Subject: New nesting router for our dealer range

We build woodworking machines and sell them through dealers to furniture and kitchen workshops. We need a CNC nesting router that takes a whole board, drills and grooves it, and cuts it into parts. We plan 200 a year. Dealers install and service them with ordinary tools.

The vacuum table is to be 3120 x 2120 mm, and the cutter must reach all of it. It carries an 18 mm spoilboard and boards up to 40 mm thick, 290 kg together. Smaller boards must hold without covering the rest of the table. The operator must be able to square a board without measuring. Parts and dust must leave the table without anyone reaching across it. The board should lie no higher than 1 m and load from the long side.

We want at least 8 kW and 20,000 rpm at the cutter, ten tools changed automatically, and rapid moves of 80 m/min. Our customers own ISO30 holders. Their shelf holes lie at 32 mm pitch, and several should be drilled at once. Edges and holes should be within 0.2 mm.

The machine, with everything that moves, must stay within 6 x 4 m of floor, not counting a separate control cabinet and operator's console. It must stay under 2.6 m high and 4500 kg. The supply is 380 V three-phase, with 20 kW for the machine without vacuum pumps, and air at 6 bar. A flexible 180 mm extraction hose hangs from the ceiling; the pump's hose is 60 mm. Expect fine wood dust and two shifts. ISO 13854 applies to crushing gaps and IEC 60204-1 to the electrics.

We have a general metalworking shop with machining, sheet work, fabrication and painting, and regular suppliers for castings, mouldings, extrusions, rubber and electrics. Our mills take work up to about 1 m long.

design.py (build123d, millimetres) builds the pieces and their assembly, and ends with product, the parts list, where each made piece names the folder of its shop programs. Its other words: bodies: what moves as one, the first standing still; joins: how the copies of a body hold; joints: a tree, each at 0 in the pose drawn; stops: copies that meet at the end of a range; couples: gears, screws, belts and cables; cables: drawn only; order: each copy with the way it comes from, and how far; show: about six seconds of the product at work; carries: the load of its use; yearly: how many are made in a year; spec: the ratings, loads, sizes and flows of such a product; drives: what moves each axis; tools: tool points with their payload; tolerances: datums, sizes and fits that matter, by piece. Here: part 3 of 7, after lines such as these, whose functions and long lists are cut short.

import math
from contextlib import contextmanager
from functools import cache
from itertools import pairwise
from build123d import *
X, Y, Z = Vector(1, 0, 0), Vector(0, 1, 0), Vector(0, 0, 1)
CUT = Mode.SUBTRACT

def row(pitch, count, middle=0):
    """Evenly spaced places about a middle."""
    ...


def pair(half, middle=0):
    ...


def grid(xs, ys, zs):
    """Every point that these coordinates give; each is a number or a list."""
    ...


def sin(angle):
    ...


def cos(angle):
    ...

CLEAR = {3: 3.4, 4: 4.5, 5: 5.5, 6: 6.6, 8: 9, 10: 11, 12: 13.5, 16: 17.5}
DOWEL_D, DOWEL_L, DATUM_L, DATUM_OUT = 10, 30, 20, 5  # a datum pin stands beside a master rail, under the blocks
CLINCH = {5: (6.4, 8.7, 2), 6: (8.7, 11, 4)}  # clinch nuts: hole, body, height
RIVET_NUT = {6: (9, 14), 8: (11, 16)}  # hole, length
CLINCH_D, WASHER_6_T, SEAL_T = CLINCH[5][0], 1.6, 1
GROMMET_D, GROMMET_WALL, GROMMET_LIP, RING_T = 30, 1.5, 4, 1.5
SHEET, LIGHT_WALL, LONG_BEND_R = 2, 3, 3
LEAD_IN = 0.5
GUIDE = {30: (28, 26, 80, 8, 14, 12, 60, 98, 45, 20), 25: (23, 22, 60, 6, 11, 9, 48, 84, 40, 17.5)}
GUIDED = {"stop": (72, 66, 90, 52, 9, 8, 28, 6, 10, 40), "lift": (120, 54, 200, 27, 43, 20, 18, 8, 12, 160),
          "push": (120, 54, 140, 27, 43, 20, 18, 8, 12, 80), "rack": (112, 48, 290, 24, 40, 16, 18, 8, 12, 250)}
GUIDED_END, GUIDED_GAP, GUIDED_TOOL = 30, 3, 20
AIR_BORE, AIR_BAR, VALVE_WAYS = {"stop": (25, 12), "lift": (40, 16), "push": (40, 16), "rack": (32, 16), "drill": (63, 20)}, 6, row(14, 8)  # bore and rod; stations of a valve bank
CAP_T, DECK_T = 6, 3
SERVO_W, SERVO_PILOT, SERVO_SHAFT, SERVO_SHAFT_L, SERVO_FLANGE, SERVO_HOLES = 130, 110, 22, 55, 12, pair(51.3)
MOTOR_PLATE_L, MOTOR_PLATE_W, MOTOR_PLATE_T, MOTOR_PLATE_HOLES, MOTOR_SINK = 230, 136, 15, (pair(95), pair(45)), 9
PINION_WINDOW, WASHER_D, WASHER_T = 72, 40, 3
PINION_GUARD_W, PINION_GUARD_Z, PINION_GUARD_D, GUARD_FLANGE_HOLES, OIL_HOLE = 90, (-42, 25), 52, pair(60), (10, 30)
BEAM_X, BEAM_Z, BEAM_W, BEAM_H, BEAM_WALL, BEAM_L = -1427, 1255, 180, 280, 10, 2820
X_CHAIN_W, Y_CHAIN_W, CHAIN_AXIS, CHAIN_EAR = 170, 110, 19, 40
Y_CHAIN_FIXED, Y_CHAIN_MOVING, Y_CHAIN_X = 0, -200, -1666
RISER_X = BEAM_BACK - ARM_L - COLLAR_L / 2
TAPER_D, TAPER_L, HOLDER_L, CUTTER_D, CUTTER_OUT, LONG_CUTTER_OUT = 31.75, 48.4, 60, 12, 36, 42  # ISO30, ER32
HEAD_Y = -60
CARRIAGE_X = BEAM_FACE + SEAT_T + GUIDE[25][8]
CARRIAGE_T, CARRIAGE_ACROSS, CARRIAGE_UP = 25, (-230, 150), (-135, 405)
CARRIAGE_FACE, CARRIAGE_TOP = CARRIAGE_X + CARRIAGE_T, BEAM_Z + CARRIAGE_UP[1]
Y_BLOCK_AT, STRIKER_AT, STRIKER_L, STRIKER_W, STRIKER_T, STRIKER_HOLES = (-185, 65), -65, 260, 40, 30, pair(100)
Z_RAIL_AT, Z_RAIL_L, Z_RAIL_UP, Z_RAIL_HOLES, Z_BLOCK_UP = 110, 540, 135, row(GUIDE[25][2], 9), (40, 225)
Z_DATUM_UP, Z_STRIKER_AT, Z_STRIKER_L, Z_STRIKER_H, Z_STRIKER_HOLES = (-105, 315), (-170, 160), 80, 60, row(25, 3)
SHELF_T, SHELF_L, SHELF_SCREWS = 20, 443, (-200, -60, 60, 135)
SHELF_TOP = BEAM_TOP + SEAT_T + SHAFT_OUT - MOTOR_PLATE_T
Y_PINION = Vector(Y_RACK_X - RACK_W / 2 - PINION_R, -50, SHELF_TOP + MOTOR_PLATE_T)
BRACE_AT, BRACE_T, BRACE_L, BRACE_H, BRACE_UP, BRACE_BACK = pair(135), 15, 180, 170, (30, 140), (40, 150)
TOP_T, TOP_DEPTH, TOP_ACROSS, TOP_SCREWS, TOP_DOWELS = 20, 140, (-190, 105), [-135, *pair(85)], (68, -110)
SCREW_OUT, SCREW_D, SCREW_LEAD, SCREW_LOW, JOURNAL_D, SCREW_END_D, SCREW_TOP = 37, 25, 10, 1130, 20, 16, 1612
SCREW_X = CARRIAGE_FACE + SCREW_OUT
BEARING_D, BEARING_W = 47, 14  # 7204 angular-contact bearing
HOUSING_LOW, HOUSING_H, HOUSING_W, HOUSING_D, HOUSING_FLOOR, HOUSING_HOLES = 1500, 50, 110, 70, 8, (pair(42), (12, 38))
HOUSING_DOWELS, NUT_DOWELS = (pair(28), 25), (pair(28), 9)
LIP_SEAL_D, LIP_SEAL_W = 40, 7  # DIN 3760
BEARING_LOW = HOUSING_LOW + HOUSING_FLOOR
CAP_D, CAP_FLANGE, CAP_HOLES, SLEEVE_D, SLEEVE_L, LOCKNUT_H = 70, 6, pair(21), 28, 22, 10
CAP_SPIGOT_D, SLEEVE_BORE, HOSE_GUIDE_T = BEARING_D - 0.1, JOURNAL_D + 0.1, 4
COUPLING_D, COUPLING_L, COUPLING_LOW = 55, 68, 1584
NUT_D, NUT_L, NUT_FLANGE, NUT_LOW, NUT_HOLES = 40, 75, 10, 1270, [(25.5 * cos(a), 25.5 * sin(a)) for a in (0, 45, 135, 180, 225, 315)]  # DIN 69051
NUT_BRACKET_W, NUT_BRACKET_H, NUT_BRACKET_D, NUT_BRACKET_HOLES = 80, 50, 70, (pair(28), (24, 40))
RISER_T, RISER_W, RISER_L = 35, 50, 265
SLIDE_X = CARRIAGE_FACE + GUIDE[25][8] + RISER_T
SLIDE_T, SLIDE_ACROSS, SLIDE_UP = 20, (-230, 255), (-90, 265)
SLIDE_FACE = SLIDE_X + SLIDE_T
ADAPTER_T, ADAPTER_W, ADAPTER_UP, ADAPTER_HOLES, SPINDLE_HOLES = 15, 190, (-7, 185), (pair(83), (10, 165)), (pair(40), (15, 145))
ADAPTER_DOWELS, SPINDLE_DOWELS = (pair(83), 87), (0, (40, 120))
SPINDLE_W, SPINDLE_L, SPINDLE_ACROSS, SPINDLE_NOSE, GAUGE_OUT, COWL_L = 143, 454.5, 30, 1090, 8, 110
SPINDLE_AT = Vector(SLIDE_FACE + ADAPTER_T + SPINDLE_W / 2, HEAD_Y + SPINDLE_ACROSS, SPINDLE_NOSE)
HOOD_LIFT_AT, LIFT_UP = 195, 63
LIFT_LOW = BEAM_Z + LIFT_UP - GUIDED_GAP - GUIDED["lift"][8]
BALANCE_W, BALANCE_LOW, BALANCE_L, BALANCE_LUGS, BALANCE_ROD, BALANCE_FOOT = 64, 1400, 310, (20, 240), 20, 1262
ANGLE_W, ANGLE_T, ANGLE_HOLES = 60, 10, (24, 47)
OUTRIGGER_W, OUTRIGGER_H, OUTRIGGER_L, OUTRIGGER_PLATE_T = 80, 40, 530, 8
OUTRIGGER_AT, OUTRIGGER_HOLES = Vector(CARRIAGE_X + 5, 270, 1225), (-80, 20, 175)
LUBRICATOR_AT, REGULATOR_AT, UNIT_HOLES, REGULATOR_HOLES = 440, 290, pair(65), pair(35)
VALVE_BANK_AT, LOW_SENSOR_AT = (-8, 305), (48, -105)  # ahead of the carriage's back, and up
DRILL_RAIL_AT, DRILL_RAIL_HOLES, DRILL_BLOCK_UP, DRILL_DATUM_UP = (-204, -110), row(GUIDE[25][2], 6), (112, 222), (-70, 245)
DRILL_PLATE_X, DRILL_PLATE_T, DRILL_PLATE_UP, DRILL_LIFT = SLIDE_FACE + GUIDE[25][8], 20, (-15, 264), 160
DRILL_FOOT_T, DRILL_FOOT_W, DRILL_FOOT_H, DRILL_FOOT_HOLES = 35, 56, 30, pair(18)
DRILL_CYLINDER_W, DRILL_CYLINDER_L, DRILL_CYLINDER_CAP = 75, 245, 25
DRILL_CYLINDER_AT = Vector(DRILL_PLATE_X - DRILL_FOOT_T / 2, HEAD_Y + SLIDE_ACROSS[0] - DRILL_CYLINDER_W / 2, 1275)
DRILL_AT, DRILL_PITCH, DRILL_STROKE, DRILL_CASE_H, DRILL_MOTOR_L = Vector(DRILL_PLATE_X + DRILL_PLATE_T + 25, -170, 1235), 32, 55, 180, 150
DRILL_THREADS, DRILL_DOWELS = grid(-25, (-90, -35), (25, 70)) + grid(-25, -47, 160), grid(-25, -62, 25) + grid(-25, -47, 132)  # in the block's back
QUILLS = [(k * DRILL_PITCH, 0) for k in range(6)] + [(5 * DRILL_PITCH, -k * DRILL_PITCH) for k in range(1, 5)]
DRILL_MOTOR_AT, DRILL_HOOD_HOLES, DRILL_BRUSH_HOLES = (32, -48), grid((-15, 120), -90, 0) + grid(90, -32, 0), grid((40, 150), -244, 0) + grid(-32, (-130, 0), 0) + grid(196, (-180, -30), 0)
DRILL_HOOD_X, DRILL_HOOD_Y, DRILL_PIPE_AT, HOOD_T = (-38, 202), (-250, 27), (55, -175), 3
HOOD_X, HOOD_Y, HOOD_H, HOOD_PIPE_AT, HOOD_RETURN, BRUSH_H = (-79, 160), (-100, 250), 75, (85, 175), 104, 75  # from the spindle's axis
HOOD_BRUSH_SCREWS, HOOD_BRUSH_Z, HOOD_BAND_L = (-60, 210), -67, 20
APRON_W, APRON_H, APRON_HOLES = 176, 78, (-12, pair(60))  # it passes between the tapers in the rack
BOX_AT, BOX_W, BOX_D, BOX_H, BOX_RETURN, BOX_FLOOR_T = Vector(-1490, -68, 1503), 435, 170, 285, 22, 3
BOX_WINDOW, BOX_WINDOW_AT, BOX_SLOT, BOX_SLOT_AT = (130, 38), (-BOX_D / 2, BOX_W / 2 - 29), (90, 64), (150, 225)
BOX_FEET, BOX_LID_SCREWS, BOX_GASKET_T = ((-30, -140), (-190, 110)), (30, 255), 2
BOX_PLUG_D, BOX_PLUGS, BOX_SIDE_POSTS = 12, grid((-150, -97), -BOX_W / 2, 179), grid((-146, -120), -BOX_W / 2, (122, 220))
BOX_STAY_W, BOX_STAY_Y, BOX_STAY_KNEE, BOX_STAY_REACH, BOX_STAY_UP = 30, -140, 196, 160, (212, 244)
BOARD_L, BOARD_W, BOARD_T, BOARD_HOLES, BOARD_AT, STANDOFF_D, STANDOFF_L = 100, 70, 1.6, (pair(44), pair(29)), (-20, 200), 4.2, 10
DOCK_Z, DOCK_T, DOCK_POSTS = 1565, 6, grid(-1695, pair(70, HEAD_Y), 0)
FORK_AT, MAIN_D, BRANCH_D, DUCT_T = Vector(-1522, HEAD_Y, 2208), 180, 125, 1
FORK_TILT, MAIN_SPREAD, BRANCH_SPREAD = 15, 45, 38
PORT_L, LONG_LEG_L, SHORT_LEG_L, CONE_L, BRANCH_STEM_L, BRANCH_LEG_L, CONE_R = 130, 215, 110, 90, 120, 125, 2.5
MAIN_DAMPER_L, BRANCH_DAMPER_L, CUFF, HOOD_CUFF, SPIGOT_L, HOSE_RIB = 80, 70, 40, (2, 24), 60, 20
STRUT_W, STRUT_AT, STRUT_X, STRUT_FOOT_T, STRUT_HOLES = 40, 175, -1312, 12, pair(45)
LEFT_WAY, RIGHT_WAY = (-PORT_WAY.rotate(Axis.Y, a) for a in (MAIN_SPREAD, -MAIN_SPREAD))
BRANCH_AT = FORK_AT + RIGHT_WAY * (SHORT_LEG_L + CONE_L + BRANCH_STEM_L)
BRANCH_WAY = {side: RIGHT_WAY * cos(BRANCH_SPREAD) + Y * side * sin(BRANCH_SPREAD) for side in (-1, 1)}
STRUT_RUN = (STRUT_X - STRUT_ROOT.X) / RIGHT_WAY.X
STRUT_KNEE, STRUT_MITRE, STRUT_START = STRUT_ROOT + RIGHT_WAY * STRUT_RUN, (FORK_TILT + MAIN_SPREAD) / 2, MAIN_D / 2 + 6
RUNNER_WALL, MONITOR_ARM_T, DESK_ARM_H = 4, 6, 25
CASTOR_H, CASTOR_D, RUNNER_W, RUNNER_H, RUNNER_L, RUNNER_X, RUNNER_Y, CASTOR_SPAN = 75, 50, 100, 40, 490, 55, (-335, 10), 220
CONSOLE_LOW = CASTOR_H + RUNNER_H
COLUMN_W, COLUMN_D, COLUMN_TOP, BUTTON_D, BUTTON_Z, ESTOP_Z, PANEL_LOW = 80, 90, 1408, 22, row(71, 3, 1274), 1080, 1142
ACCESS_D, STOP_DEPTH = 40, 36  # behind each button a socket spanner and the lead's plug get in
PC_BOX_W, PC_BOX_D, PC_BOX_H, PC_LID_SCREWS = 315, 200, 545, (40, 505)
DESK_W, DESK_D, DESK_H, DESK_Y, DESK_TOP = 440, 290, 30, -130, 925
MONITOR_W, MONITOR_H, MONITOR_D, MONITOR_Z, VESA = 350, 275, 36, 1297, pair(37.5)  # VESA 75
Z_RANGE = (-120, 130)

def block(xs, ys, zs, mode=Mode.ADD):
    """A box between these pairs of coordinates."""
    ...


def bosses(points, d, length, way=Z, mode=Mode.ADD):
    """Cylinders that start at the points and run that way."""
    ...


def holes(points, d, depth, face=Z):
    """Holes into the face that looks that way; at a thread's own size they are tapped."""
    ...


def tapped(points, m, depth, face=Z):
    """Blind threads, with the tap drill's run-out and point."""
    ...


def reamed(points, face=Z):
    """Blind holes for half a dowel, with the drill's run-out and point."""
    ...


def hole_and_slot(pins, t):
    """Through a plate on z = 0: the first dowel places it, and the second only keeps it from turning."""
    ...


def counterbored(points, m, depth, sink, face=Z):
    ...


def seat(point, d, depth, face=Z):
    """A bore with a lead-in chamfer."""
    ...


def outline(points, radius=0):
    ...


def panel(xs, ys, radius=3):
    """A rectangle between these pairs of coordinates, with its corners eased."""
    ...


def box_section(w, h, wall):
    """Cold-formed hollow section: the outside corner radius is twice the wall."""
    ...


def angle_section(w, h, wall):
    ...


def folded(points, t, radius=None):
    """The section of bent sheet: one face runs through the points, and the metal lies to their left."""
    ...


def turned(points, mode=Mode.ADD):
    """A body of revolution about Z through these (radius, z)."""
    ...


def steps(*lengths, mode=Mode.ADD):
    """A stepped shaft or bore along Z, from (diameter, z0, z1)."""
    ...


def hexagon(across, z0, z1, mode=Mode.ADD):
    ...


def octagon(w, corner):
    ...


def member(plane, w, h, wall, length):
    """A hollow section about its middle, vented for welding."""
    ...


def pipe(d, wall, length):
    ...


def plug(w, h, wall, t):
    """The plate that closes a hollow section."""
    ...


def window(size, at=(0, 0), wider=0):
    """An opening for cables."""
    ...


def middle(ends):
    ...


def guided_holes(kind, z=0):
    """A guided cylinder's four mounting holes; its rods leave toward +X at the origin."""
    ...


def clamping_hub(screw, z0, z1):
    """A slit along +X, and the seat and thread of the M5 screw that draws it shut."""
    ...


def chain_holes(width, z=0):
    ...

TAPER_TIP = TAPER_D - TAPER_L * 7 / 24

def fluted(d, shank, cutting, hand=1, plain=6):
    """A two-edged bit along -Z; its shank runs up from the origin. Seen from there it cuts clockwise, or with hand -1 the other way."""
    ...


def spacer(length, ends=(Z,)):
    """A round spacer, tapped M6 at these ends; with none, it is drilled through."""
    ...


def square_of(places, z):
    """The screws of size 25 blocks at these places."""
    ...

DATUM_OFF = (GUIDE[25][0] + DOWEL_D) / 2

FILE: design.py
def make_striker():
    with BuildPart() as part:
        block(pair(STRIKER_L / 2), pair(STRIKER_W / 2), (0, STRIKER_T))
        holes(grid(STRIKER_HOLES, 0, STRIKER_T), CLEAR[8], STRIKER_T)
    return part.part


def make_z_striker():
    with BuildPart() as part:
        block(pair(Z_STRIKER_L / 2), pair(STRIKER_W / 2), (0, Z_STRIKER_H))
        tapped(grid(Z_STRIKER_HOLES, 0, 0), 8, 17, -Z)
    return part.part


SHELF_AT = Vector(CARRIAGE_X, HEAD_Y, SHELF_TOP)
BOX_STAY_AT, BOX_STAY_FOOT = Vector(BOX_AT.X, BOX_STAY_Y, SHELF_TOP), Vector(BOX_STAY_REACH + 21, 0, 0)
BOX_SPACERS = [Vector(BOX_AT.X + p.X, BOX_AT.Y + p.Y, SHELF_TOP) for p in grid(*BOX_FEET, 0)]
DOCK_SPACERS = [p + Z * SHELF_TOP for p in DOCK_POSTS]
BRACE_SCREWS = grid([-back for back in BRACE_BACK], BRACE_AT, -SHELF_T)


def make_shelf():
    pinion = Y_PINION - SHELF_AT - Z * MOTOR_PLATE_T
    with BuildPart() as part:
        extrude(panel((-SHELF_L, 0), CARRIAGE_ACROSS), -SHELF_T)
        holes([pinion], PINION_WINDOW, SHELF_T)
        holes([pinion + p for p in grid(*MOTOR_PLATE_HOLES[::-1], 0)], 10, SHELF_T)
        holes([pinion + Y * y for y in GUARD_FLANGE_HOLES], 5, SHELF_T)
        holes(BRACE_SCREWS, CLEAR[8], SHELF_T, -Z)
        holes([p - SHELF_AT for p in BOX_SPACERS + DOCK_SPACERS], CLEAR[6], SHELF_T)
        holes(grid(STRUT_X - CARRIAGE_X, STRUT_HOLES, 0), 8, SHELF_T)
        holes([BOX_STAY_AT + BOX_STAY_FOOT - SHELF_AT], 6, SHELF_T)
        holes([(Y_CHAIN_X - CARRIAGE_X + p.Y, Y_CHAIN_MOVING - HEAD_Y - p.X, 0) for p in chain_holes(Y_CHAIN_W)], 5, SHELF_T)
        tapped(grid(0, SHELF_SCREWS, -SHELF_T / 2), 8, 16, X)
    return part.part


def make_shelf_brace():
    with BuildPart() as part:
        extrude(Plane.XZ * outline([(0, 0), (0, BRACE_H), (-35, BRACE_H), (-BRACE_L, 30), (-BRACE_L, 0)]), BRACE_T / 2, both=True)
        tapped(grid(0, 0, BRACE_UP), 8, 16, X)
        tapped(grid([-back for back in BRACE_BACK], 0, 0), 8, 17, -Z)
    return part.part


TOP_HOLES = grid(CARRIAGE_T / 2 - CARRIAGE_T - SCREW_OUT, TOP_SCREWS, TOP_T)
TOP_PLATE_PINS = grid(TOP_HOLES[0].X, TOP_DOWELS, TOP_T)
GUIDE_SCREWS = grid(50, (-170, -120), TOP_T)


def make_top_plate():
    with BuildPart() as part:
        extrude(panel(pair(TOP_DEPTH / 2), TOP_ACROSS, 5), TOP_T)
        seat((0, 0, TOP_T), SERVO_PILOT, TOP_T)
        holes(grid(SERVO_HOLES, SERVO_HOLES, TOP_T), 8, TOP_T)
        holes(TOP_HOLES, CLEAR[8], TOP_T)
        hole_and_slot(TOP_PLATE_PINS, TOP_T)
        holes(GUIDE_SCREWS, 6, TOP_T)
    return part.part


def make_hose_guide():
    hose = DRILL_AT + DRILL_PIPE_AT - (SCREW_X, HEAD_Y)
    x, y = hose.X, hose.Y
    with BuildPart() as part:
        with BuildSketch():
            add(outline([(35, -105), (35, y - 95), (x + 90, y - 95), (x + 90, y + 10), (68, y + 10), (68, -105)], 5))
            with Locations((x, y + 20)):
                SlotCenterToCenter(40, BRANCH_D + 24, rotation=90, mode=CUT)
        extrude(amount=HOSE_GUIDE_T)
        holes([(p.X, p.Y, HOSE_GUIDE_T) for p in GUIDE_SCREWS], CLEAR[6], HOSE_GUIDE_T)
    return part.part


def make_ball_screw():
    nuts = BEARING_LOW + 2 * BEARING_W + SLEEVE_L + 2 * LOCKNUT_H + 2
    with BuildPart() as part:
        steps((SCREW_D, SCREW_LOW - BEARING_LOW, 0), (JOURNAL_D, 0, nuts - BEARING_LOW), (SCREW_END_D, nuts - BEARING_LOW, SCREW_TOP - BEARING_LOW))
        chamfer(part.edges().filter_by(GeomType.CIRCLE).sort_by(Axis.Z)[-1], 1)
    return part.part


def make_ball_nut():
    with BuildPart() as part:
        steps((62, 0, NUT_FLANGE))
        block(pair(31), pair(24), (0, NUT_FLANGE), Mode.INTERSECT)
        steps((NUT_D - 0.03, NUT_FLANGE, NUT_L))
        steps((SCREW_D + 0.1, 0, NUT_L), mode=CUT)
        holes([(*p, NUT_FLANGE) for p in NUT_HOLES], CLEAR[5], NUT_FLANGE)
    return part.part


def make_nut_bracket():
    face = SLIDE_X - SCREW_X
    with BuildPart() as part:
        block((face - NUT_BRACKET_D, face), pair(NUT_BRACKET_W / 2), (0, NUT_BRACKET_H))
        seat((0, 0, 0), NUT_D, NUT_BRACKET_H, -Z)
        tapped([(y, x, 0) for x, y in NUT_HOLES], 5, 12, -Z)
        tapped(grid(face, *NUT_BRACKET_HOLES), 8, 17, X)
        reamed(grid(face, *NUT_DOWELS), X)
    return part.part


def make_bearing_housing():
    face = HOUSING_D - SCREW_OUT
    with BuildPart() as part:
        block((-SCREW_OUT, face), pair(HOUSING_W / 2), (0, HOUSING_H))
        seat((0, 0, HOUSING_H), BEARING_D, HOUSING_H - HOUSING_FLOOR)
        holes([(0, 0, HOUSING_H)], LIP_SEAL_D, HOUSING_H)
        tapped(grid(CAP_HOLES, CAP_HOLES, HOUSING_H), 5, 12)
        counterbored(grid(face, *HOUSING_HOLES), 8, HOUSING_D, 20, X)
        reamed(grid(-SCREW_OUT, *HOUSING_DOWELS), -X)
    return part.part


def make_bearing_outer():
    with BuildPart() as part:
        turned([(19.5, 0), (BEARING_D / 2 - 0.5, 0), (BEARING_D / 2, 0.5), (BEARING_D / 2, BEARING_W - 0.5), (BEARING_D / 2 - 0.5, BEARING_W), (19.5, BEARING_W), (19.5, 11), (17.05, 11), (17.05, 3), (19.5, 3)])
    return part.part


def make_bearing_inner():
    with BuildPart() as part:
        turned([(JOURNAL_D / 2, 0), (15, 0), (15, 1), (19, 1), (19, 2.95), (17, 2.95), (17, 11.05), (19, 11.05), (19, 13), (15, 13), (15, BEARING_W), (JOURNAL_D / 2, BEARING_W)])
    return part.part


CAP_SPIGOT = HOUSING_H - HOUSING_FLOOR - 2 * BEARING_W + 0.5


def make_bearing_cap():
    """Stands 0.5 off the housing, so that its screws clamp the outer rings."""
    spigot = CAP_SPIGOT_D / 2
    with BuildPart() as part:
        turned([(LIP_SEAL_D / 2, 0), (spigot - LEAD_IN, 0), (spigot, LEAD_IN), (spigot, CAP_SPIGOT), (CAP_D / 2, CAP_SPIGOT), (CAP_D / 2, CAP_SPIGOT + CAP_FLANGE), (LIP_SEAL_D / 2, CAP_SPIGOT + CAP_FLANGE)])
        holes(grid(CAP_HOLES, CAP_HOLES, CAP_SPIGOT + CAP_FLANGE), CLEAR[5], CAP_FLANGE)
    return part.part


def lip_seal(shaft):
    """Its lip lies toward +Z."""
    inner, outer = shaft / 2, LIP_SEAL_D / 2
    with BuildPart() as part:
        turned([(outer, 0), (outer, LIP_SEAL_W), (outer - 1.5, LIP_SEAL_W), (outer - 1.5, 1.5), (inner + 2.5, 1.5), (inner + 2, 6), (inner, 6), (inner, 5), (inner + 1, 0)])
    return part.part


def make_bearing_sleeve():
    with BuildPart() as part:
        steps((SLEEVE_D, 0, SLEEVE_L))
        seat((0, 0, SLEEVE_L), SLEEVE_BORE, SLEEVE_L)
    return part.part


def make_locknut():
    with BuildPart() as part:
        steps((32, 0, LOCKNUT_H))
        steps((JOURNAL_D, 0, LOCKNUT_H), mode=CUT)
        with PolarLocations(16, 4):
            Box(4, 4, 2 * LOCKNUT_H, mode=CUT)
    return part.part


COUPLING_SCREWS = grid(17, 6, (11, COUPLING_L - 11))


def make_coupling():
    with BuildPart() as part:
        steps((COUPLING_D, 0, 22), (COUPLING_D - 10, 22, COUPLING_L - 22), (COUPLING_D, COUPLING_L - 22, COUPLING_L))
        steps(*[(COUPLING_D - 2, z - 1.5, z + 1.5) for z in row(6, 4, COUPLING_L / 2)])
        seat((0, 0, 0), SCREW_END_D, COUPLING_L, -Z)
        seat((0, 0, COUPLING_L), SERVO_SHAFT, COUPLING_L / 2)
        for screw in COUPLING_SCREWS:
            clamping_hub(screw, *pair(11, screw.Z))
    return part.part


def make_riser_bar():
    with BuildPart() as part:
        block(pair(RISER_W / 2), pair(RISER_L / 2, middle(Z_BLOCK_UP)), (0, RISER_T))
        holes(square_of((0, Z_BLOCK_UP), RISER_T), CLEAR[6], RISER_T)
    return part.part


Z_BLOCK_SCREWS = square_of((pair(Z_RAIL_AT), Z_BLOCK_UP), SLIDE_T)
NUT_SCREWS = grid(NUT_BRACKET_HOLES[0], [NUT_LOW + NUT_FLANGE - BEAM_Z + up for up in NUT_BRACKET_HOLES[1]], SLIDE_T)
NUT_PINS, ADAPTER_PINS = grid(NUT_DOWELS[0], NUT_LOW + NUT_FLANGE - BEAM_Z + NUT_DOWELS[1], 0), [p + X * SPINDLE_ACROSS for p in grid(*ADAPTER_DOWELS, SLIDE_T)]
DRILL_DATUMS, Z_STRIKER_SCREWS = grid(DRILL_RAIL_AT[0] + DATUM_OFF, DRILL_DATUM_UP, SLIDE_T), grid(Z_STRIKER_AT[0], [Z_STRIKER_AT[1] + up for up in Z_STRIKER_HOLES], SLIDE_T)
DRILL_CYLINDER_SCREWS = grid(SLIDE_X + SLIDE_T / 2 - DRILL_CYLINDER_AT.X, -DRILL_CYLINDER_W / 2, (DRILL_CYLINDER_CAP / 2, DRILL_CYLINDER_L - DRILL_CYLINDER_CAP / 2))


def make_slide():
    with BuildPart() as part:
        extrude(panel(SLIDE_ACROSS, SLIDE_UP), SLIDE_T)
        counterbored(Z_BLOCK_SCREWS, 6, SLIDE_T, 7)
        counterbored(NUT_SCREWS + Z_STRIKER_SCREWS, 8, SLIDE_T, 9)
        holes([p + X * SPINDLE_ACROSS for p in grid(*ADAPTER_HOLES, SLIDE_T)], 8, SLIDE_T)
        holes([(HOOD_LIFT_AT + p.Y, LIFT_UP - p.X, SLIDE_T) for p in guided_holes("lift")], 8, SLIDE_T)
        holes(grid(DRILL_RAIL_AT, [middle(SLIDE_UP) + up for up in DRILL_RAIL_HOLES], SLIDE_T), 6, SLIDE_T)
        holes([p + Z * SLIDE_T for p in NUT_PINS] + ADAPTER_PINS + DRILL_DATUMS, DOWEL_D, SLIDE_T)
        on_edge = [BALANCE_FOOT - down for down in ANGLE_HOLES] + [DRILL_CYLINDER_AT.Z + p.Z for p in DRILL_CYLINDER_SCREWS]
        tapped(grid(SLIDE_ACROSS[0], [z - BEAM_Z for z in on_edge], SLIDE_T / 2), 8, 17, -X)
        tapped(grid([SPINDLE_ACROSS + y for y in APRON_HOLES[1]], SLIDE_UP[0], SLIDE_T + APRON_HOLES[0]), 5, 10, -Y)
    return part.part


ADAPTER_PAIRS = [grid(*dowels, ADAPTER_T) for dowels in (ADAPTER_DOWELS, SPINDLE_DOWELS)]  # toward the slide, and toward the spindle


def make_spindle_adapter():
    with BuildPart() as part:
        extrude(panel(pair(ADAPTER_W / 2), ADAPTER_UP), ADAPTER_T)
        holes(grid(*ADAPTER_HOLES, ADAPTER_T), CLEAR[8], ADAPTER_T)
        for pins in ADAPTER_PAIRS:
            hole_and_slot(pins, ADAPTER_T)
        counterbored(grid(*SPINDLE_HOLES, 0), 8, ADAPTER_T, 9, -Z)
    return part.part


SPINDLE_THREADS, SPINDLE_PINS = (grid(-SPINDLE_W / 2, across, [BEAM_Z - SPINDLE_NOSE + up for up in ups]) for across, ups in (SPINDLE_HOLES, SPINDLE_DOWELS))
FAN_SOCKET = Vector(0, 55, COWL_L + 12)


def make_spindle():
    half = SPINDLE_W / 2
    with BuildPart() as part:
        steps((100, 0, 20), (110, 20, 25), (133, 25, 38))
        extrude(Plane.XY.offset(38) * octagon(SPINDLE_W, 22), SPINDLE_L - COWL_L - 38)
        with Locations(*grid(row(12, 8), pair(half), 156)):  # cooling fins
            Box(5, 8, 208, mode=CUT)
        block((half, half + 46), pair(32), (100, 265))  # terminal box
        bosses(grid(half + 23, pair(15), 265), 24, 22)  # cable glands
        bosses(grid(half, pair(35), 320), 14, 24, X)  # one port releases the tool and blows the taper clean, the other takes the seal air
        steps((55.1, 0, 70), (40.1, 70, 330), (70.6, 99.9, 240.1), mode=CUT)
        holes(SPINDLE_THREADS, 8, 17, -X)  # nuts in its T-slots
        holes(SPINDLE_PINS, DOWEL_D, DOWEL_L / 2 + 1, -X)
    return part.part


def make_spindle_fan():
    with BuildPart() as part:
        extrude(octagon(SPINDLE_W, 22), COWL_L)
        steps((120, 0, COWL_L - 3), mode=CUT)
        with PolarLocations(SPINDLE_W / 2, 4):
            with Locations(*grid(0, row(12, 8), COWL_L - 20)):
                Box(8, 5, 32, mode=CUT)
        with Locations(*grid(0, row(12, 7), COWL_L)):
            Box(84, 6, 8, mode=CUT)
        bosses([FAN_SOCKET], 12, 12, -Z)
    return part.part

def make_gripper():
    """The drawbar's four fingers close on the pull stud."""
    with BuildPart() as part:
        turned([(4.4, 13), (5.2, 13), (7.3, 19), (7.3, 50), (0, 50), (0, 46), (6.6, 46), (6.6, 18.9), (4.4, 18.9)])
        for turn in (0, 90):
            Box(20, 2, 88, rotation=(0, 0, turn), mode=CUT)
    return part.part


def make_spindle_shaft():
    with BuildPart() as part:
        steps((55, -GAUGE_OUT, 69.9), (40, 69.9, 328), (70, 100, 240))
        turned([(0, -GAUGE_OUT), (TAPER_D / 2, -GAUGE_OUT), (TAPER_TIP / 2, TAPER_L - GAUGE_OUT), (TAPER_TIP / 2, TAPER_L + 50 - GAUGE_OUT), (0, TAPER_L + 50 - GAUGE_OUT)], CUT)
    return part.part


HOOD_SCREWS = grid(SLIDE_FACE + GUIDED["lift"][3] - SPINDLE_AT.X, pair(GUIDED_TOOL, HOOD_LIFT_AT - SPINDLE_ACROSS), -HOOD_T)
HOOD_PATH = [(HOOD_X[0] + HOOD_BAND_L, HOOD_Y[0]), (HOOD_X[1], HOOD_Y[0]), (HOOD_X[1], HOOD_Y[1]), (HOOD_X[0], HOOD_Y[1]), (HOOD_X[0], HOOD_RETURN)]
BRUSH_SCREWS = grid(HOOD_X[1], HOOD_BRUSH_SCREWS, HOOD_BRUSH_Z)


def make_hood_top():
    body = SPINDLE_W / 2 + 3
    with BuildPart() as part:
        with BuildSketch():
            add(panel(HOOD_X, HOOD_Y, 2 * SHEET))
            add(panel((HOOD_X[0] - 10, -58), (HOOD_Y[0] - 10, HOOD_RETURN)), mode=CUT)
            add(panel((HOOD_X[0], body), pair(body)), mode=CUT)
            add(panel((0, body + 46), pair(35)), mode=CUT)
        extrude(amount=-HOOD_T)
        holes([(*HOOD_PIPE_AT, 0)], BRANCH_D - 6, HOOD_T)
        holes(HOOD_SCREWS, CLEAR[8], HOOD_T, -Z)
    return part.part


def make_hood_skirt():
    with BuildPart() as part:
        extrude(Plane.XY.offset(-HOOD_T) * folded(HOOD_PATH, SHEET), -HOOD_H)
        holes(BRUSH_SCREWS, CLINCH_D, SHEET, X)
    return part.part


def make_hood_band():
    """Closes the skirt's ring low down, where it passes between slide and spindle."""
    with BuildPart() as part:
        extrude(Plane.XY.offset(HOOD_BRUSH_Z + 8) * folded([HOOD_PATH[-1], (HOOD_X[0], HOOD_Y[0]), HOOD_PATH[0]], SHEET), -HOOD_T - HOOD_H - HOOD_BRUSH_Z - 8)
    return part.part


def make_hood_apron():
    """Hangs from the slide, and closes the lowered hood above its band."""
    with BuildPart() as part:
        extrude(Plane.XZ * folded([(0, -APRON_H), (0, 0), (-SLIDE_T - 2, 0)], SHEET), APRON_W / 2, both=True)
        holes(grid(*APRON_HOLES, 0), CLEAR[5], SHEET)
    return part.part


def make_hood_brush():
    with BuildPart() as part:
        with BuildSketch(Plane.XY.offset(HOOD_BRUSH_Z + 8)):
            add(panel((HOOD_X[0] - 4, HOOD_X[1] + 4), (HOOD_Y[0] - 4, HOOD_Y[1] + 4), 2 * SHEET + 4))
            add(panel(HOOD_X, HOOD_Y, 2 * SHEET), mode=CUT)
        extrude(amount=-BRUSH_H)
        holes([p + X * 4 for p in BRUSH_SCREWS], CLEAR[5], 4, X)
    return part.part


def make_hood_spigot():
    return pipe(BRANCH_D, SHEET, SPIGOT_L)


def make_hose_cuff():
    return pipe(BRANCH_D + 3, 1.5, HOOD_CUFF[1] - HOOD_CUFF[0])


DRILL_SOCKET = Vector(DRILL_MOTOR_AT[0] + 75, DRILL_MOTOR_AT[1], 300)
DRILL_GUIDE_SCREWS = square_of((DRILL_RAIL_AT, DRILL_BLOCK_UP), DRILL_PLATE_T)
DRILL_SCREWS, DRILL_PINS = ([Vector(DRILL_AT.Y + p.Y - HEAD_Y, DRILL_AT.Z + p.Z - BEAM_Z, 0) for p in points] for points in (DRILL_THREADS, DRILL_DOWELS))
DRILL_FOOT_AT = Vector(DRILL_CYLINDER_AT.X, DRILL_CYLINDER_AT.Y, BEAM_Z + DRILL_PLATE_UP[0])
DRILL_FOOT_SCREWS = grid([DRILL_FOOT_AT.Y - HEAD_Y + y for y in DRILL_FOOT_HOLES], DRILL_PLATE_UP[0] + DRILL_FOOT_H / 2, DRILL_PLATE_T)


def make_drill_plate():
    """Carries the drill block on four guide blocks; its arm reaches out to the cylinder's rod."""
    left, right = SLIDE_ACROSS[0] + 1, DRILL_RAIL_AT[1] + GUIDE[25][6] / 2 + 2
    tip, (low, top) = DRILL_FOOT_AT.Y - HEAD_Y - DRILL_FOOT_W / 2 - 2, DRILL_PLATE_UP
    with BuildPart() as part:
        extrude(outline([(tip, low), (right, low), (right, top), (left, top), (left, low + DRILL_FOOT_H), (tip, low + DRILL_FOOT_H)], 8), DRILL_PLATE_T)
        counterbored(DRILL_GUIDE_SCREWS, 6, DRILL_PLATE_T, 7)
        counterbored(DRILL_SCREWS, 8, DRILL_PLATE_T, 9, -Z)
        counterbored(DRILL_FOOT_SCREWS, 8, DRILL_PLATE_T, 9)
        hole_and_slot(DRILL_PINS, DRILL_PLATE_T)
    return part.part


def make_drill_foot():
    with BuildPart() as part:
        block(pair(DRILL_FOOT_T / 2), pair(DRILL_FOOT_W / 2), (0, DRILL_FOOT_H))
        holes([(0, 0, DRILL_FOOT_H)], 16.5, DRILL_FOOT_H)
        tapped(grid(DRILL_FOOT_T / 2, DRILL_FOOT_HOLES, DRILL_FOOT_H / 2), 8, 17, X)
    return part.part


def make_drill_cylinder():
    """Its rod lock lies in the lower cap."""
    (bore, rod), half = AIR_BORE["drill"], DRILL_CYLINDER_W / 2
    with BuildPart() as part:
        extrude(octagon(DRILL_CYLINDER_W - 4, 12), DRILL_CYLINDER_L)
        for z in (0, DRILL_CYLINDER_L - DRILL_CYLINDER_CAP):
            extrude(Plane.XY.offset(z) * panel((-half - 7, half), pair(half), 2), DRILL_CYLINDER_CAP)
        steps((rod + 0.1, 0, 33), (bore + 0.1, 33, DRILL_CYLINDER_L - DRILL_CYLINDER_CAP), mode=CUT)
        holes(DRILL_CYLINDER_SCREWS, CLEAR[8], DRILL_CYLINDER_W, -Y)
    return part.part


DRILL_ROD_END = DRILL_FOOT_AT.Z + DRILL_FOOT_H - DRILL_CYLINDER_AT.Z


def make_drill_rod():
    (bore, rod), piston = AIR_BORE["drill"], 34 + DRILL_LIFT
    with BuildPart() as part:
        steps((16, DRILL_ROD_END - 50, DRILL_ROD_END), (rod, DRILL_ROD_END, piston), (bore, piston, piston + 25))
    return part.part


def make_drill_block():
    corner, last = QUILLS[5][0], QUILLS[-1][1]
    with BuildPart() as part:
        extrude(outline([(-25, 25), (-25, -105), (corner - 25, -105), (corner - 25, last - 25), (corner + 25, last - 25), (corner + 25, 25)], 4), DRILL_CASE_H)
        bosses([(*p, DRILL_CASE_H) for p in QUILLS if not 0 <= p[0] < 3 * DRILL_PITCH], 28, 60)  # selecting cylinders
        bosses([(*DRILL_MOTOR_AT, DRILL_CASE_H)], 110, DRILL_MOTOR_L)
        bosses([DRILL_SOCKET], 26, 30, -X)
        block((-17, corner + 17), pair(17), (43, DRILL_CASE_H - 8), CUT)
        block(pair(17, corner), (last - 17, 0), (43, DRILL_CASE_H - 8), CUT)
        bosses([(*p, 0) for p in QUILLS], 28.1, 43, mode=CUT)
        for d, z0, z1 in ((66, 43, DRILL_CASE_H - 8), (20.1, DRILL_CASE_H - 8, 320), (64.6, 199.9, 300.1)):
            bosses([(*DRILL_MOTOR_AT, z0)], d, z1 - z0, mode=CUT)
        holes(DRILL_THREADS, 8, 16, -X)
        holes(DRILL_DOWELS, DOWEL_D, DOWEL_L / 2 + 1, -X)
        holes(DRILL_HOOD_HOLES, 5, 12, -Z)
    return part.part


def make_drill_rotor():
    with BuildPart() as part:
        steps((2 * DRILL_PITCH - 1.2, 100, 120), (20, 120, 318), (64, 200, 300))
    return part.part


def make_quill():
    with BuildPart() as part:
        steps((28, 0, 99.9))
        steps((14.1, 0, 100), mode=CUT)
    return part.part


BIT_SCREW = Vector(10, 0, -14)


def make_set_screw():
    with BuildPart() as part:
        turned([(0, -5), (1.9, -5), (2.5, -4.4), (2.5, 0), (0, 0)])
        hexagon(2.5, -2.5, 0, CUT)
    return part.part


def make_drill_spindle():
    with BuildPart() as part:
        steps((20, -25, -0.1), (14, -0.1, 100), (DRILL_PITCH - 1.2, 100, 170))
        seat((0, 0, -25), 10, 23, -Z)
        holes([BIT_SCREW], 5, 10, X)
    return part.part


def make_drill_bit():
    return fluted(10, 23, 47)


def make_left_drill_bit():
    return fluted(10, 23, 47, -1)


def make_drill_hood():
    with BuildPart() as part:
        with BuildSketch():
            add(panel(DRILL_HOOD_X, DRILL_HOOD_Y, 8))
            add(panel((-16, QUILLS[5][0] + 16), pair(16)), mode=CUT)
            add(panel(pair(16, QUILLS[5][0]), (QUILLS[-1][1] - 16, 0)), mode=CUT)
        extrude(amount=-HOOD_T)
        holes([(*DRILL_PIPE_AT, 0)], BRANCH_D - 6, HOOD_T)
        holes(DRILL_HOOD_HOLES, CLEAR[5], HOOD_T)
        holes(DRILL_BRUSH_HOLES, CLEAR[4], HOOD_T)
    return part.part


def make_drill_brush():
    inside = lambda by: panel((DRILL_HOOD_X[0] + by, DRILL_HOOD_X[1] - by), (DRILL_HOOD_Y[0] + by, DRILL_HOOD_Y[1] - by))
    with BuildPart() as part:
        extrude(panel(DRILL_HOOD_X, DRILL_HOOD_Y, 8), -12)
        extrude(inside(4), -BRUSH_H + 5)
        extrude(inside(8), -BRUSH_H, mode=CUT)
        extrude(inside(11), -12, mode=CUT)
        bosses(DRILL_BRUSH_HOLES, 10, 12, -Z)
        holes(DRILL_BRUSH_HOLES, 4, 10)
    return part.part


BALANCE_AT = Vector(CARRIAGE_FACE + BALANCE_W / 2, HEAD_Y + CARRIAGE_ACROSS[0] - BALANCE_W / 2, BALANCE_LOW)
BALANCE_SCREWS = grid(-(BALANCE_W + CARRIAGE_T) / 2, BALANCE_W / 2 - 10, BALANCE_LUGS)


def make_balance_cylinder():
    with BuildPart() as part:
        extrude(octagon(BALANCE_W - 6, 12), BALANCE_L)
        for z in (0, BALANCE_L - 25):
            extrude(Plane.XY.offset(z) * panel(pair(BALANCE_W / 2), pair(BALANCE_W / 2), 5), 25)
        for z in BALANCE_LUGS:
            block((-BALANCE_W / 2 - CARRIAGE_T, 0), (BALANCE_W / 2 - 10, BALANCE_W / 2), pair(14, z))
        steps((BALANCE_ROD + 0.1, 0, 10), (50.1, 10, BALANCE_L - 8), mode=CUT)
        holes(BALANCE_SCREWS, CLEAR[8], 10, -Y)
    return part.part


def make_balance_rod():
    foot, piston = BALANCE_FOOT - BALANCE_LOW, 18 - Z_RANGE[0]
    with BuildPart() as part:
        steps((16, foot - 30, foot), (BALANCE_ROD, foot, piston), (50, piston, piston + 25))
    return part.part


def make_rod_nut():
    with BuildPart() as part:
        hexagon(24, 0, 14.8)
        steps((16, 0, 14.8), mode=CUT)
    return part.part


ANGLE_SCREWS = grid(SLIDE_X + SLIDE_T / 2 - BALANCE_AT.X, ANGLE_T, ANGLE_HOLES)


def make_balance_angle():
    with BuildPart() as part:
        extrude(Plane.YZ.offset(-20) * angle_section(ANGLE_W, ANGLE_W, ANGLE_T), SLIDE_FACE - BALANCE_AT.X + 22)
        holes([(0, BALANCE_W / 2, ANGLE_T)], CLEAR[16], ANGLE_T)
        holes(ANGLE_SCREWS, CLEAR[8], ANGLE_T, Y)
    return part.part


OUTRIGGER_NUTS = grid([LUBRICATOR_AT + x for x in UNIT_HOLES] + [REGULATOR_AT + x for x in REGULATOR_HOLES], 0, OUTRIGGER_H / 2)
OUTRIGGER_PLATE_AT = Vector(CARRIAGE_X, HEAD_Y + CARRIAGE_ACROSS[1] + OUTRIGGER_PLATE_T, BEAM_Z)
OUTRIGGER_STUB_L = OUTRIGGER_AT.Y - OUTRIGGER_W / 2 - OUTRIGGER_PLATE_AT.Y
OUTRIGGER_SCREWS = grid(CARRIAGE_T / 2, 0, OUTRIGGER_HOLES)


def make_outrigger():
    with BuildPart() as part:
        extrude(Plane.YZ * box_section(OUTRIGGER_W, OUTRIGGER_H, LIGHT_WALL), OUTRIGGER_L)
        holes(OUTRIGGER_NUTS, RIVET_NUT[6][0], LIGHT_WALL)
    return part.part


def make_outrigger_stub():
    return member(Plane.XZ, OUTRIGGER_W, OUTRIGGER_H, LIGHT_WALL, OUTRIGGER_STUB_L)


def make_outrigger_cap():
    return plug(OUTRIGGER_W, OUTRIGGER_H, LIGHT_WALL, DECK_T)


def make_outrigger_plate():
    """Lies on the carriage's edge, with the outrigger and the lower Z sensor at its foot and the valve bank at its head."""
    (bank, bank_up), front, low = VALVE_BANK_AT, OUTRIGGER_W + 12, LOW_SENSOR_AT[1] - 20
    with BuildPart() as part:
        extrude(Plane.XZ * outline([(0, low), (front, low), (front, 0), (37, 0), (37, bank_up + 85), (bank - 42, bank_up + 85), (bank - 42, bank_up - 85), (0, bank_up - 85)], 5), OUTRIGGER_PLATE_T)
        holes(OUTRIGGER_SCREWS, CLEAR[8], OUTRIGGER_PLATE_T, Y)
        holes(grid(bank, 0, [bank_up + up for up in UNIT_HOLES]), 6, OUTRIGGER_PLATE_T, Y)
        holes(grid(LOW_SENSOR_AT[0], 0, LOW_SENSOR_AT[1]), 12, OUTRIGGER_PLATE_T, Y)
    return part.part


def make_seal_air_regulator():
    with BuildPart() as part:
        extrude(panel(pair(45), pair(20)), 6)
        block(pair(20), pair(20), (6, 60))
        steps((32, 60, 105))  # pressure knob
        bosses([(0, -20, 38)], 36, 12, -Y)  # gauge
        holes(grid(REGULATOR_HOLES, 0, 6), CLEAR[6], 6)
    return part.part


def make_lubricator():
    with BuildPart() as part:
        extrude(panel(pair(35), pair(75), 6), 6)
        extrude(Plane.YZ * outline([(-52, 6), (52, 6), (40, 140), (-40, 140)]), 35, both=True)
        steps((36, 140, 152))
        holes(grid(0, UNIT_HOLES, 6), CLEAR[6], 6)
    return part.part


def make_valve_bank():
    with BuildPart() as part:
        extrude(panel(pair(35), pair(75), 6), 6)
        block(pair(32), pair(56), (6, 45))
        with Locations(*grid(0, VALVE_WAYS, 75)):
            Box(50, 12, 60)
        bosses(grid(32, VALVE_WAYS, (16, 34)), 11, 8, X)
        holes(grid(0, UNIT_HOLES, 6), CLEAR[6], 6)
    return part.part


# ======== Junction box

def casing(width, depth, turn_in):
    """The section of a sheet casing: closed toward +X, with its rear edges turned in."""
    half = width / 2
    return folded([(-depth, turn_in - half), (-depth, -half), (0, -half), (0, half), (-depth, half), (-depth, half - turn_in)], SHEET)


def lid_screws(width, depth, heights):
    return grid(-depth, pair(width / 2 - BOX_RETURN / 2 - 3), heights)


def lid(width, ends, heights):
    with BuildPart() as part:
        extrude(panel(pair(width / 2 - 3), ends), SHEET)
        holes([(p.Y, p.Z, SHEET) for p in lid_screws(width, 0, heights)], CLEAR[5], SHEET)
    return part.part


def roof(width, depth):
    with BuildPart() as part:
        extrude(panel((-depth, 0), pair(width / 2), 2 * SHEET), SHEET)
    return part.part


BOARD_POSTS = grid(0, [BOARD_AT[0] + y for y in BOARD_HOLES[0]], [BOARD_AT[1] + z for z in BOARD_HOLES[1]])
TERMINAL_AT, TERMINAL_HOLES, TERMINAL_WAYS = (-20, 80), pair(85), row(6, 24)
BOX_STAY_NUTS = [BOX_STAY_AT + Z * up - BOX_AT for up in BOX_STAY_UP]
BOX_LID_ENDS = (-BOX_FLOOR_T, BOX_H + SHEET)
TERMINAL_NUTS = grid(0, [TERMINAL_AT[0] + y for y in TERMINAL_HOLES], TERMINAL_AT[1])


def make_junction_box():
    with BuildPart() as part:
        extrude(casing(BOX_W, BOX_D, BOX_RETURN), BOX_H)
        holes(lid_screws(BOX_W, BOX_D, BOX_LID_SCREWS), CLINCH_D, SHEET, -X)
        holes(BOARD_POSTS, STANDOFF_D, SHEET, X)
        holes(TERMINAL_NUTS + BOX_STAY_NUTS, CLINCH_D, SHEET, X)
        holes(BOX_SIDE_POSTS, STANDOFF_D, SHEET, -Y)
        holes(BOX_PLUGS, BOX_PLUG_D, SHEET, -Y)
        extrude(Plane.YZ * window(BOX_SLOT, BOX_SLOT_AT), -SHEET, mode=CUT)
    return part.part


def make_box_floor():
    with BuildPart() as part:
        extrude(panel((-BOX_D, 0), pair(BOX_W / 2), 2 * SHEET), -BOX_FLOOR_T)
        holes(grid(*BOX_FEET, 0), CLINCH[6][0], BOX_FLOOR_T)
        extrude(window(BOX_WINDOW, BOX_WINDOW_AT), -BOX_FLOOR_T, mode=CUT)
    return part.part


def make_box_stay():
    with BuildPart() as part:
        extrude(Plane.XZ * folded([(0, BOX_STAY_UP[1] + 16), (0, BOX_STAY_KNEE), (BOX_STAY_REACH, 0), (BOX_STAY_FOOT.X + 16, 0)], DECK_T), BOX_STAY_W / 2, both=True)
        holes(grid(DECK_T, 0, BOX_STAY_UP), CLEAR[5], DECK_T, X)
        holes([BOX_STAY_FOOT], CLEAR[6], DECK_T, -Z)
    return part.part


def make_box_roof():
    return roof(BOX_W, BOX_D)


def make_box_lid():
    return lid(BOX_W, BOX_LID_ENDS, BOX_LID_SCREWS)


def make_box_gasket():
    with BuildPart() as part:
        extrude(panel(pair(BOX_W / 2 - 3), BOX_LID_ENDS), BOX_GASKET_T)
        extrude(panel(pair(BOX_W / 2 - BOX_RETURN), (8, BOX_H - 8)), BOX_GASKET_T, mode=CUT)
        holes([(p.Y, p.Z, BOX_GASKET_T) for p in lid_screws(BOX_W, 0, BOX_LID_SCREWS)], CLEAR[5], BOX_GASKET_T)
    return part.part


def make_box_spacer():
    return spacer(BOX_AT.Z - BOX_FLOOR_T - SHELF_TOP, ())


def make_standoff():
    with BuildPart() as part:
        steps((STANDOFF_D, 0, STANDOFF_L))
        steps((3, 0, STANDOFF_L), mode=CUT)
    return part.part


def make_sensor_board():
    with BuildPart() as part:
        block(pair(BOARD_L / 2), pair(BOARD_W / 2), (0, BOARD_T))
        holes(grid(*BOARD_HOLES, BOARD_T), 3.2, BOARD_T)
    return part.part


def make_terminal_strip():
    with BuildPart() as part:
        block(pair(95), pair(17), (0, 3))
        with Locations(*grid(TERMINAL_WAYS, 0, 23)):
            Box(5.2, 50, 40)
        holes(grid(TERMINAL_HOLES, 0, 3), CLEAR[5], 3)
    return part.part


# ======== Extraction

def duct(d, length, normals):
    """A rolled tube along Z from a fork's centre; its outer face ends on the planes that it shares with its neighbours."""
    with BuildPart() as form:
        steps((d, -d, length))
        for normal in normals:
            split(bisect_by=Plane((0, 0, 0), z_dir=normal))
    with BuildPart() as part:
        thicken(form.faces().filter_by(GeomType.CYLINDER), -DUCT_T)
    return part.part


def stem_cuts(spread):
    return [Vector(side * sin(spread / 2), 0, cos(spread / 2)) for side in (-1, 1)]


def leg_cuts(spread):
    return [Vector(cos(spread), 0, sin(spread)), Vector(-sin(spread / 2), 0, cos(spread / 2))]


def make_port():
    return duct(MAIN_D, PORT_L, stem_cuts(MAIN_SPREAD))


def make_long_leg():
    return duct(MAIN_D, LONG_LEG_L, leg_cuts(MAIN_SPREAD))


def make_short_leg():
    return duct(MAIN_D, SHORT_LEG_L, leg_cuts(MAIN_SPREAD))


def make_branch_stem():
    return duct(BRANCH_D, BRANCH_STEM_L, stem_cuts(BRANCH_SPREAD))


def make_branch_leg():
    return duct(BRANCH_D, BRANCH_LEG_L, leg_cuts(BRANCH_SPREAD))


CONE_MANDREL = [(BRANCH_D / 2 - 8, DUCT_T), (BRANCH_D / 2, DUCT_T), (MAIN_D / 2 - DUCT_T, CONE_L - 10), (MAIN_D / 2 - DUCT_T, CONE_L)]


def make_reducer():
    with BuildPart() as part:
        revolve(Plane.XZ * folded(CONE_MANDREL[::-1], DUCT_T, CONE_R), Axis.Z)
    return part.part


def make_duct_ring():
    with BuildPart() as part:
        steps((BRANCH_D + 36, 0, DECK_T))
        steps((BRANCH_D + 0.4, 0, DECK_T), mode=CUT)
    return part.part


def make_strut():
    with BuildPart() as part:
        extrude(Plane.XY.offset(STRUT_START - STRUT_RUN) * box_section(STRUT_W, STRUT_W, SHEET), STRUT_RUN)
        split(bisect_by=Plane((0, 0, 0), z_dir=(sin(STRUT_MITRE), 0, cos(STRUT_MITRE))), keep=Keep.BOTTOM)
    return part.part


def make_strut_post():
    length = STRUT_KNEE.Z - SHELF_TOP - STRUT_FOOT_T
    with BuildPart() as part:
        extrude(Plane.XY.offset(-length) * box_section(STRUT_W, STRUT_W, SHEET), length + STRUT_W)
        split(bisect_by=Plane((0, 0, 0), z_dir=(-sin(STRUT_MITRE), 0, cos(STRUT_MITRE))), keep=Keep.BOTTOM)
    return part.part


def make_strut_foot():
    with BuildPart() as part:
        extrude(panel((-28, 21), pair(60), 5), STRUT_FOOT_T)
        holes(grid(0, STRUT_HOLES, STRUT_FOOT_T), CLEAR[8], STRUT_FOOT_T)
    return part.part


def make_strut_cheek():
    with BuildPart() as part:
        with BuildSketch():
            add(outline([(70, -45), (100, -45), (140, -14), (140, 14), (100, 45), (70, 45)]))
            Circle(MAIN_D / 2, mode=CUT)
        extrude(amount=DECK_T)
    return part.part


def damper(d, length):
    """A butterfly damper with a clamp-band socket, a hose spigot and a quarter-turn air actuator on +X."""
    with BuildPart() as part:
        steps((d + 4, -12, length), (d, length, length + CUFF))
        block((d / 2 - 4, d / 2 + 34), pair(20), pair(26, length / 2))
        bosses([(0, 0, length / 2)], 20, d / 2 + 18, -X)
        steps((d, -12, 0), (d - 3, 0, length + CUFF), mode=CUT)
        holes([(d / 2 + 25, 0, length / 2)], 10.1, d + 38, X)
    return part.part


def blade(d):
    with BuildPart() as part:
        bosses([(0, 1, 0)], d - 6, 2, -Y)
        bosses([(d / 2 + 24.9, 0, 0)], 10, d + 37.8, -X)
    return part.part


def make_main_damper():
    return damper(MAIN_D, MAIN_DAMPER_L)


def make_main_blade():
    return blade(MAIN_D)


def make_branch_damper():
    return damper(BRANCH_D, BRANCH_DAMPER_L)


def make_branch_blade():
    return blade(BRANCH_D)


def hose(d, way, end, straight):
    """Wire-ribbed hose: it leaves the origin that way, and comes straight down onto its end."""
    bend = [way * (CUFF + 25), end + Z * straight]
    lead = 0.4 * (bend[1] - bend[0]).length
    path = Wire([Edge.make_line((0, 0, 0), bend[0]), Edge.make_bezier(bend[0], bend[0] + way * lead, bend[1] + Z * lead, bend[1]), Edge.make_line(bend[1], end)])
    free = path.length - 2 * CUFF
    count = 2 * round(free / HOSE_RIB)
    ribs = [0] + [CUFF + free * k / count for k in range(count + 1)] + [path.length]
    plane = lambda s: Plane(path @ (s / path.length), x_dir=Z.cross(way).cross(path % (s / path.length)), z_dir=path % (s / path.length))
    with BuildPart() as part:
        for radii, mode in (([1.5] + [1.5, 5.5] * (count // 2) + [1.5, 1.5], Mode.ADD), ([0] * len(ribs), CUT)):
            for s, extra in zip(ribs, radii):
                with BuildSketch(plane(s)):
                    Circle(d / 2 + extra)
            loft(ruled=True, mode=mode)
    return part.part


PUSHER_HOSE_AT = FORK_AT + LEFT_WAY * (LONG_LEG_L + MAIN_DAMPER_L)
BRANCH_HOSE_AT = {side: BRANCH_AT + way * (BRANCH_LEG_L + BRANCH_DAMPER_L) for side, way in BRANCH_WAY.items()}
DOCK_AT = Vector(RISER_X, HEAD_Y, DOCK_Z)
SPINDLE_HOSE_END = Vector(SPINDLE_AT.X + HOOD_PIPE_AT[0], SPINDLE_AT.Y + HOOD_PIPE_AT[1], LIFT_LOW + Z_RANGE[1] + HOOD_CUFF[1] + 2)
DRILL_HOSE_END = DRILL_AT + DRILL_PIPE_AT + Z * (Z_RANGE[1] + HOOD_CUFF[1] + 2)


def make_pusher_hose():
    return hose(MAIN_D, LEFT_WAY, DOCK_AT + Z * (DOCK_T + SPIGOT_L - CUFF) - PUSHER_HOSE_AT, 2 * CUFF)


def make_spindle_hose():
    return hose(BRANCH_D, BRANCH_WAY[1], SPINDLE_HOSE_END - BRANCH_HOSE_AT[1], 330)


def make_drill_hose():
    return hose(BRANCH_D, BRANCH_WAY[-1], DRILL_HOSE_END - BRANCH_HOSE_AT[-1], 330)


def hose_clip(d):
    with BuildPart() as part:
        steps((d + 5, 0, 12))
        bosses([(d / 2 + 7, -12, 6)], 11, 24, Y)
        steps((d + 3, 0, 12), mode=CUT)
    return part.part


def make_main_clip():
    return hose_clip(MAIN_D)


def make_branch_clip():
    return hose_clip(BRANCH_D)


def make_dock_plate():
    """Covers the pusher's riser when the carriage stands at mid-beam."""
    posts = [p - (RISER_X, HEAD_Y, -DOCK_T) for p in DOCK_POSTS]
    with BuildPart() as part:
        extrude(panel((-MAIN_D / 2 - 12, posts[0].X + 15), pair(MAIN_D / 2 + 12), 15), DOCK_T)
        holes([(0, 0, DOCK_T)], MAIN_D - 6, DOCK_T)
        holes(posts, CLEAR[6], DOCK_T)
    return part.part


def make_dock_spigot():
    return pipe(MAIN_D, SHEET, SPIGOT_L)


def make_dock_spacer():
    return spacer(DOCK_Z - SHELF_TOP, (Z, -Z))


# ======== Console

def make_runner():
    with BuildPart() as part:
        extrude(Plane.YZ * box_section(RUNNER_W, RUNNER_H, RUNNER_WALL), RUNNER_L / 2, both=True)
        holes(grid(pair(CASTOR_SPAN), 0, -RUNNER_H / 2), RIVET_NUT[8][0], RUNNER_WALL, -Z)
    return part.part


def make_runner_plug():
    with BuildPart() as part:
        extrude(panel((-20, 16), pair(RUNNER_W / 2), 14), RUNNER_H / 2, both=True)
        block((-20, 0), pair(RUNNER_W), pair(RUNNER_H), CUT)
        extrude(Plane.YZ * box_section(RUNNER_W - 2 * RUNNER_WALL, RUNNER_H - 2 * RUNNER_WALL, RUNNER_WALL / 2), -15)
    return part.part


CASTOR_AXLE = Vector(-10, 0, CASTOR_D / 2 - CASTOR_H)
TIE_ENDS = (RUNNER_Y[0] + RUNNER_W / 2, RUNNER_Y[1] - RUNNER_W / 2)


def make_runner_tie():
    return member(Plane.XZ, RUNNER_W, RUNNER_H, RUNNER_WALL, TIE_ENDS[1] - TIE_ENDS[0])


def make_castor():
    with BuildPart() as part:
        steps((8, 0, 15), (14, -22, 0))
        hexagon(17, -6, 0)
        block((-20, 12), pair(5), (-CASTOR_H + 16, -20))
        holes([CASTOR_AXLE + Y * 5], 8.1, 10, Y)
    return part.part


def make_castor_wheel():
    with BuildPart() as part:
        steps((CASTOR_D, -19, -7.2), (CASTOR_D, 7.2, 19))
        fillet(part.edges().filter_by(GeomType.CIRCLE), 3)
        steps((8, -7.2, 7.2))
    return part.part


DESK_LEAD, PC_FLOOR_LEAD = Vector(0, 0, DESK_TOP - 72), Vector(-28, 40, 0)
PC_LEAD, MONITOR_LEAD = Vector(-COLUMN_D / 2, -COLUMN_W / 2, CONSOLE_LOW + 430), Vector(-58, -COLUMN_W / 2, MONITOR_Z - 100)


def make_column():
    with BuildPart() as part:
        extrude(Plane((-COLUMN_D / 2, 0, CONSOLE_LOW)) * box_section(COLUMN_D, COLUMN_W, LIGHT_WALL), COLUMN_TOP - CONSOLE_LOW)
        holes(grid(0, 0, [*BUTTON_Z, ESTOP_Z]), BUTTON_D + 0.5, LIGHT_WALL, X)
        holes(grid(-COLUMN_D, 0, [*BUTTON_Z, ESTOP_Z]), ACCESS_D, LIGHT_WALL, -X)
        holes([DESK_LEAD], GROMMET_D, LIGHT_WALL, X)
        holes([PC_LEAD, MONITOR_LEAD], GROMMET_D, LIGHT_WALL, -Y)
    return part.part


def make_column_plug():
    with BuildPart() as part:
        extrude(panel(pair(COLUMN_D / 2), pair(COLUMN_W / 2), 6), SHEET)
        extrude(box_section(COLUMN_D - 2 * LIGHT_WALL, COLUMN_W - 2 * LIGHT_WALL, LIGHT_WALL / 2), -15)
    return part.part


def make_button_panel():
    with BuildPart() as part:
        extrude(panel(pair(COLUMN_W / 2), (PANEL_LOW, COLUMN_TOP + SHEET)), SHEET)
        holes(grid(0, BUTTON_Z, SHEET), BUTTON_D + 0.5, SHEET)
    return part.part


def make_button():
    with BuildPart() as part:
        steps((BUTTON_D, -12, 0), (18, -40, -12), (29, 0, 6), (21, 6, 9))
    return part.part


def make_button_nut():
    with BuildPart() as part:
        extrude(octagon(29, 8.5), 6)
        steps((BUTTON_D, 0, 6), mode=CUT)
    return part.part


def make_stop_switch():
    with BuildPart() as part:
        steps((BUTTON_D, -12, 0), (18, -STOP_DEPTH, -12), (54, 0, 3), (30, 3, 16))
        steps((14.1, 0, 16), mode=CUT)
    return part.part


def make_stop_mushroom():
    with BuildPart() as part:
        steps((14, 5, 22), (40, 22, 36))
        fillet(part.edges().sort_by(Axis.Z)[-1], 8)
    return part.part


PC_BOX_AT, PC_FEET = Vector(0, -(COLUMN_W + PC_BOX_W) / 2, CONSOLE_LOW + SHEET), grid(-170, pair(70), 0)


def make_pc_box():
    with BuildPart() as part:
        extrude(casing(PC_BOX_W, PC_BOX_D, BOX_RETURN), PC_BOX_H)
        holes(lid_screws(PC_BOX_W, PC_BOX_D, PC_LID_SCREWS), CLINCH_D, SHEET, -X)
        holes([PC_LEAD - PC_BOX_AT], GROMMET_D, SHEET, Y)
    return part.part


def make_pc_floor():
    with BuildPart() as part:
        extrude(panel((-PC_BOX_D, 0), pair(PC_BOX_W / 2), 2 * SHEET), -SHEET)
        holes([PC_FLOOR_LEAD], GROMMET_D, SHEET)
        holes(PC_FEET, CLEAR[5], SHEET)
    return part.part


def make_pc_roof():
    return roof(PC_BOX_W, PC_BOX_D)


def make_pc_lid():
    with BuildPart() as part:
        add(lid(PC_BOX_W, (0, PC_BOX_H), PC_LID_SCREWS))
        with BuildSketch():
            with Locations(*grid(row(16, 13), pair(200, PC_BOX_H / 2), 0)):
                SlotOverall(80, 6, rotation=90)  # air in below and out above
        extrude(amount=SHEET, mode=CUT)
    return part.part


def make_computer():
    with BuildPart() as part:
        extrude(panel((-190, -75), pair(120), 5), 300)
        holes(PC_FEET, 5, 12, -Z)
    return part.part


def make_desk_arm():
    """Carries a hand's weight from the desk's front edge to the column."""
    return member(Plane.YZ, COLUMN_W, DESK_ARM_H, SHEET, DESK_D - 2 * SHEET)
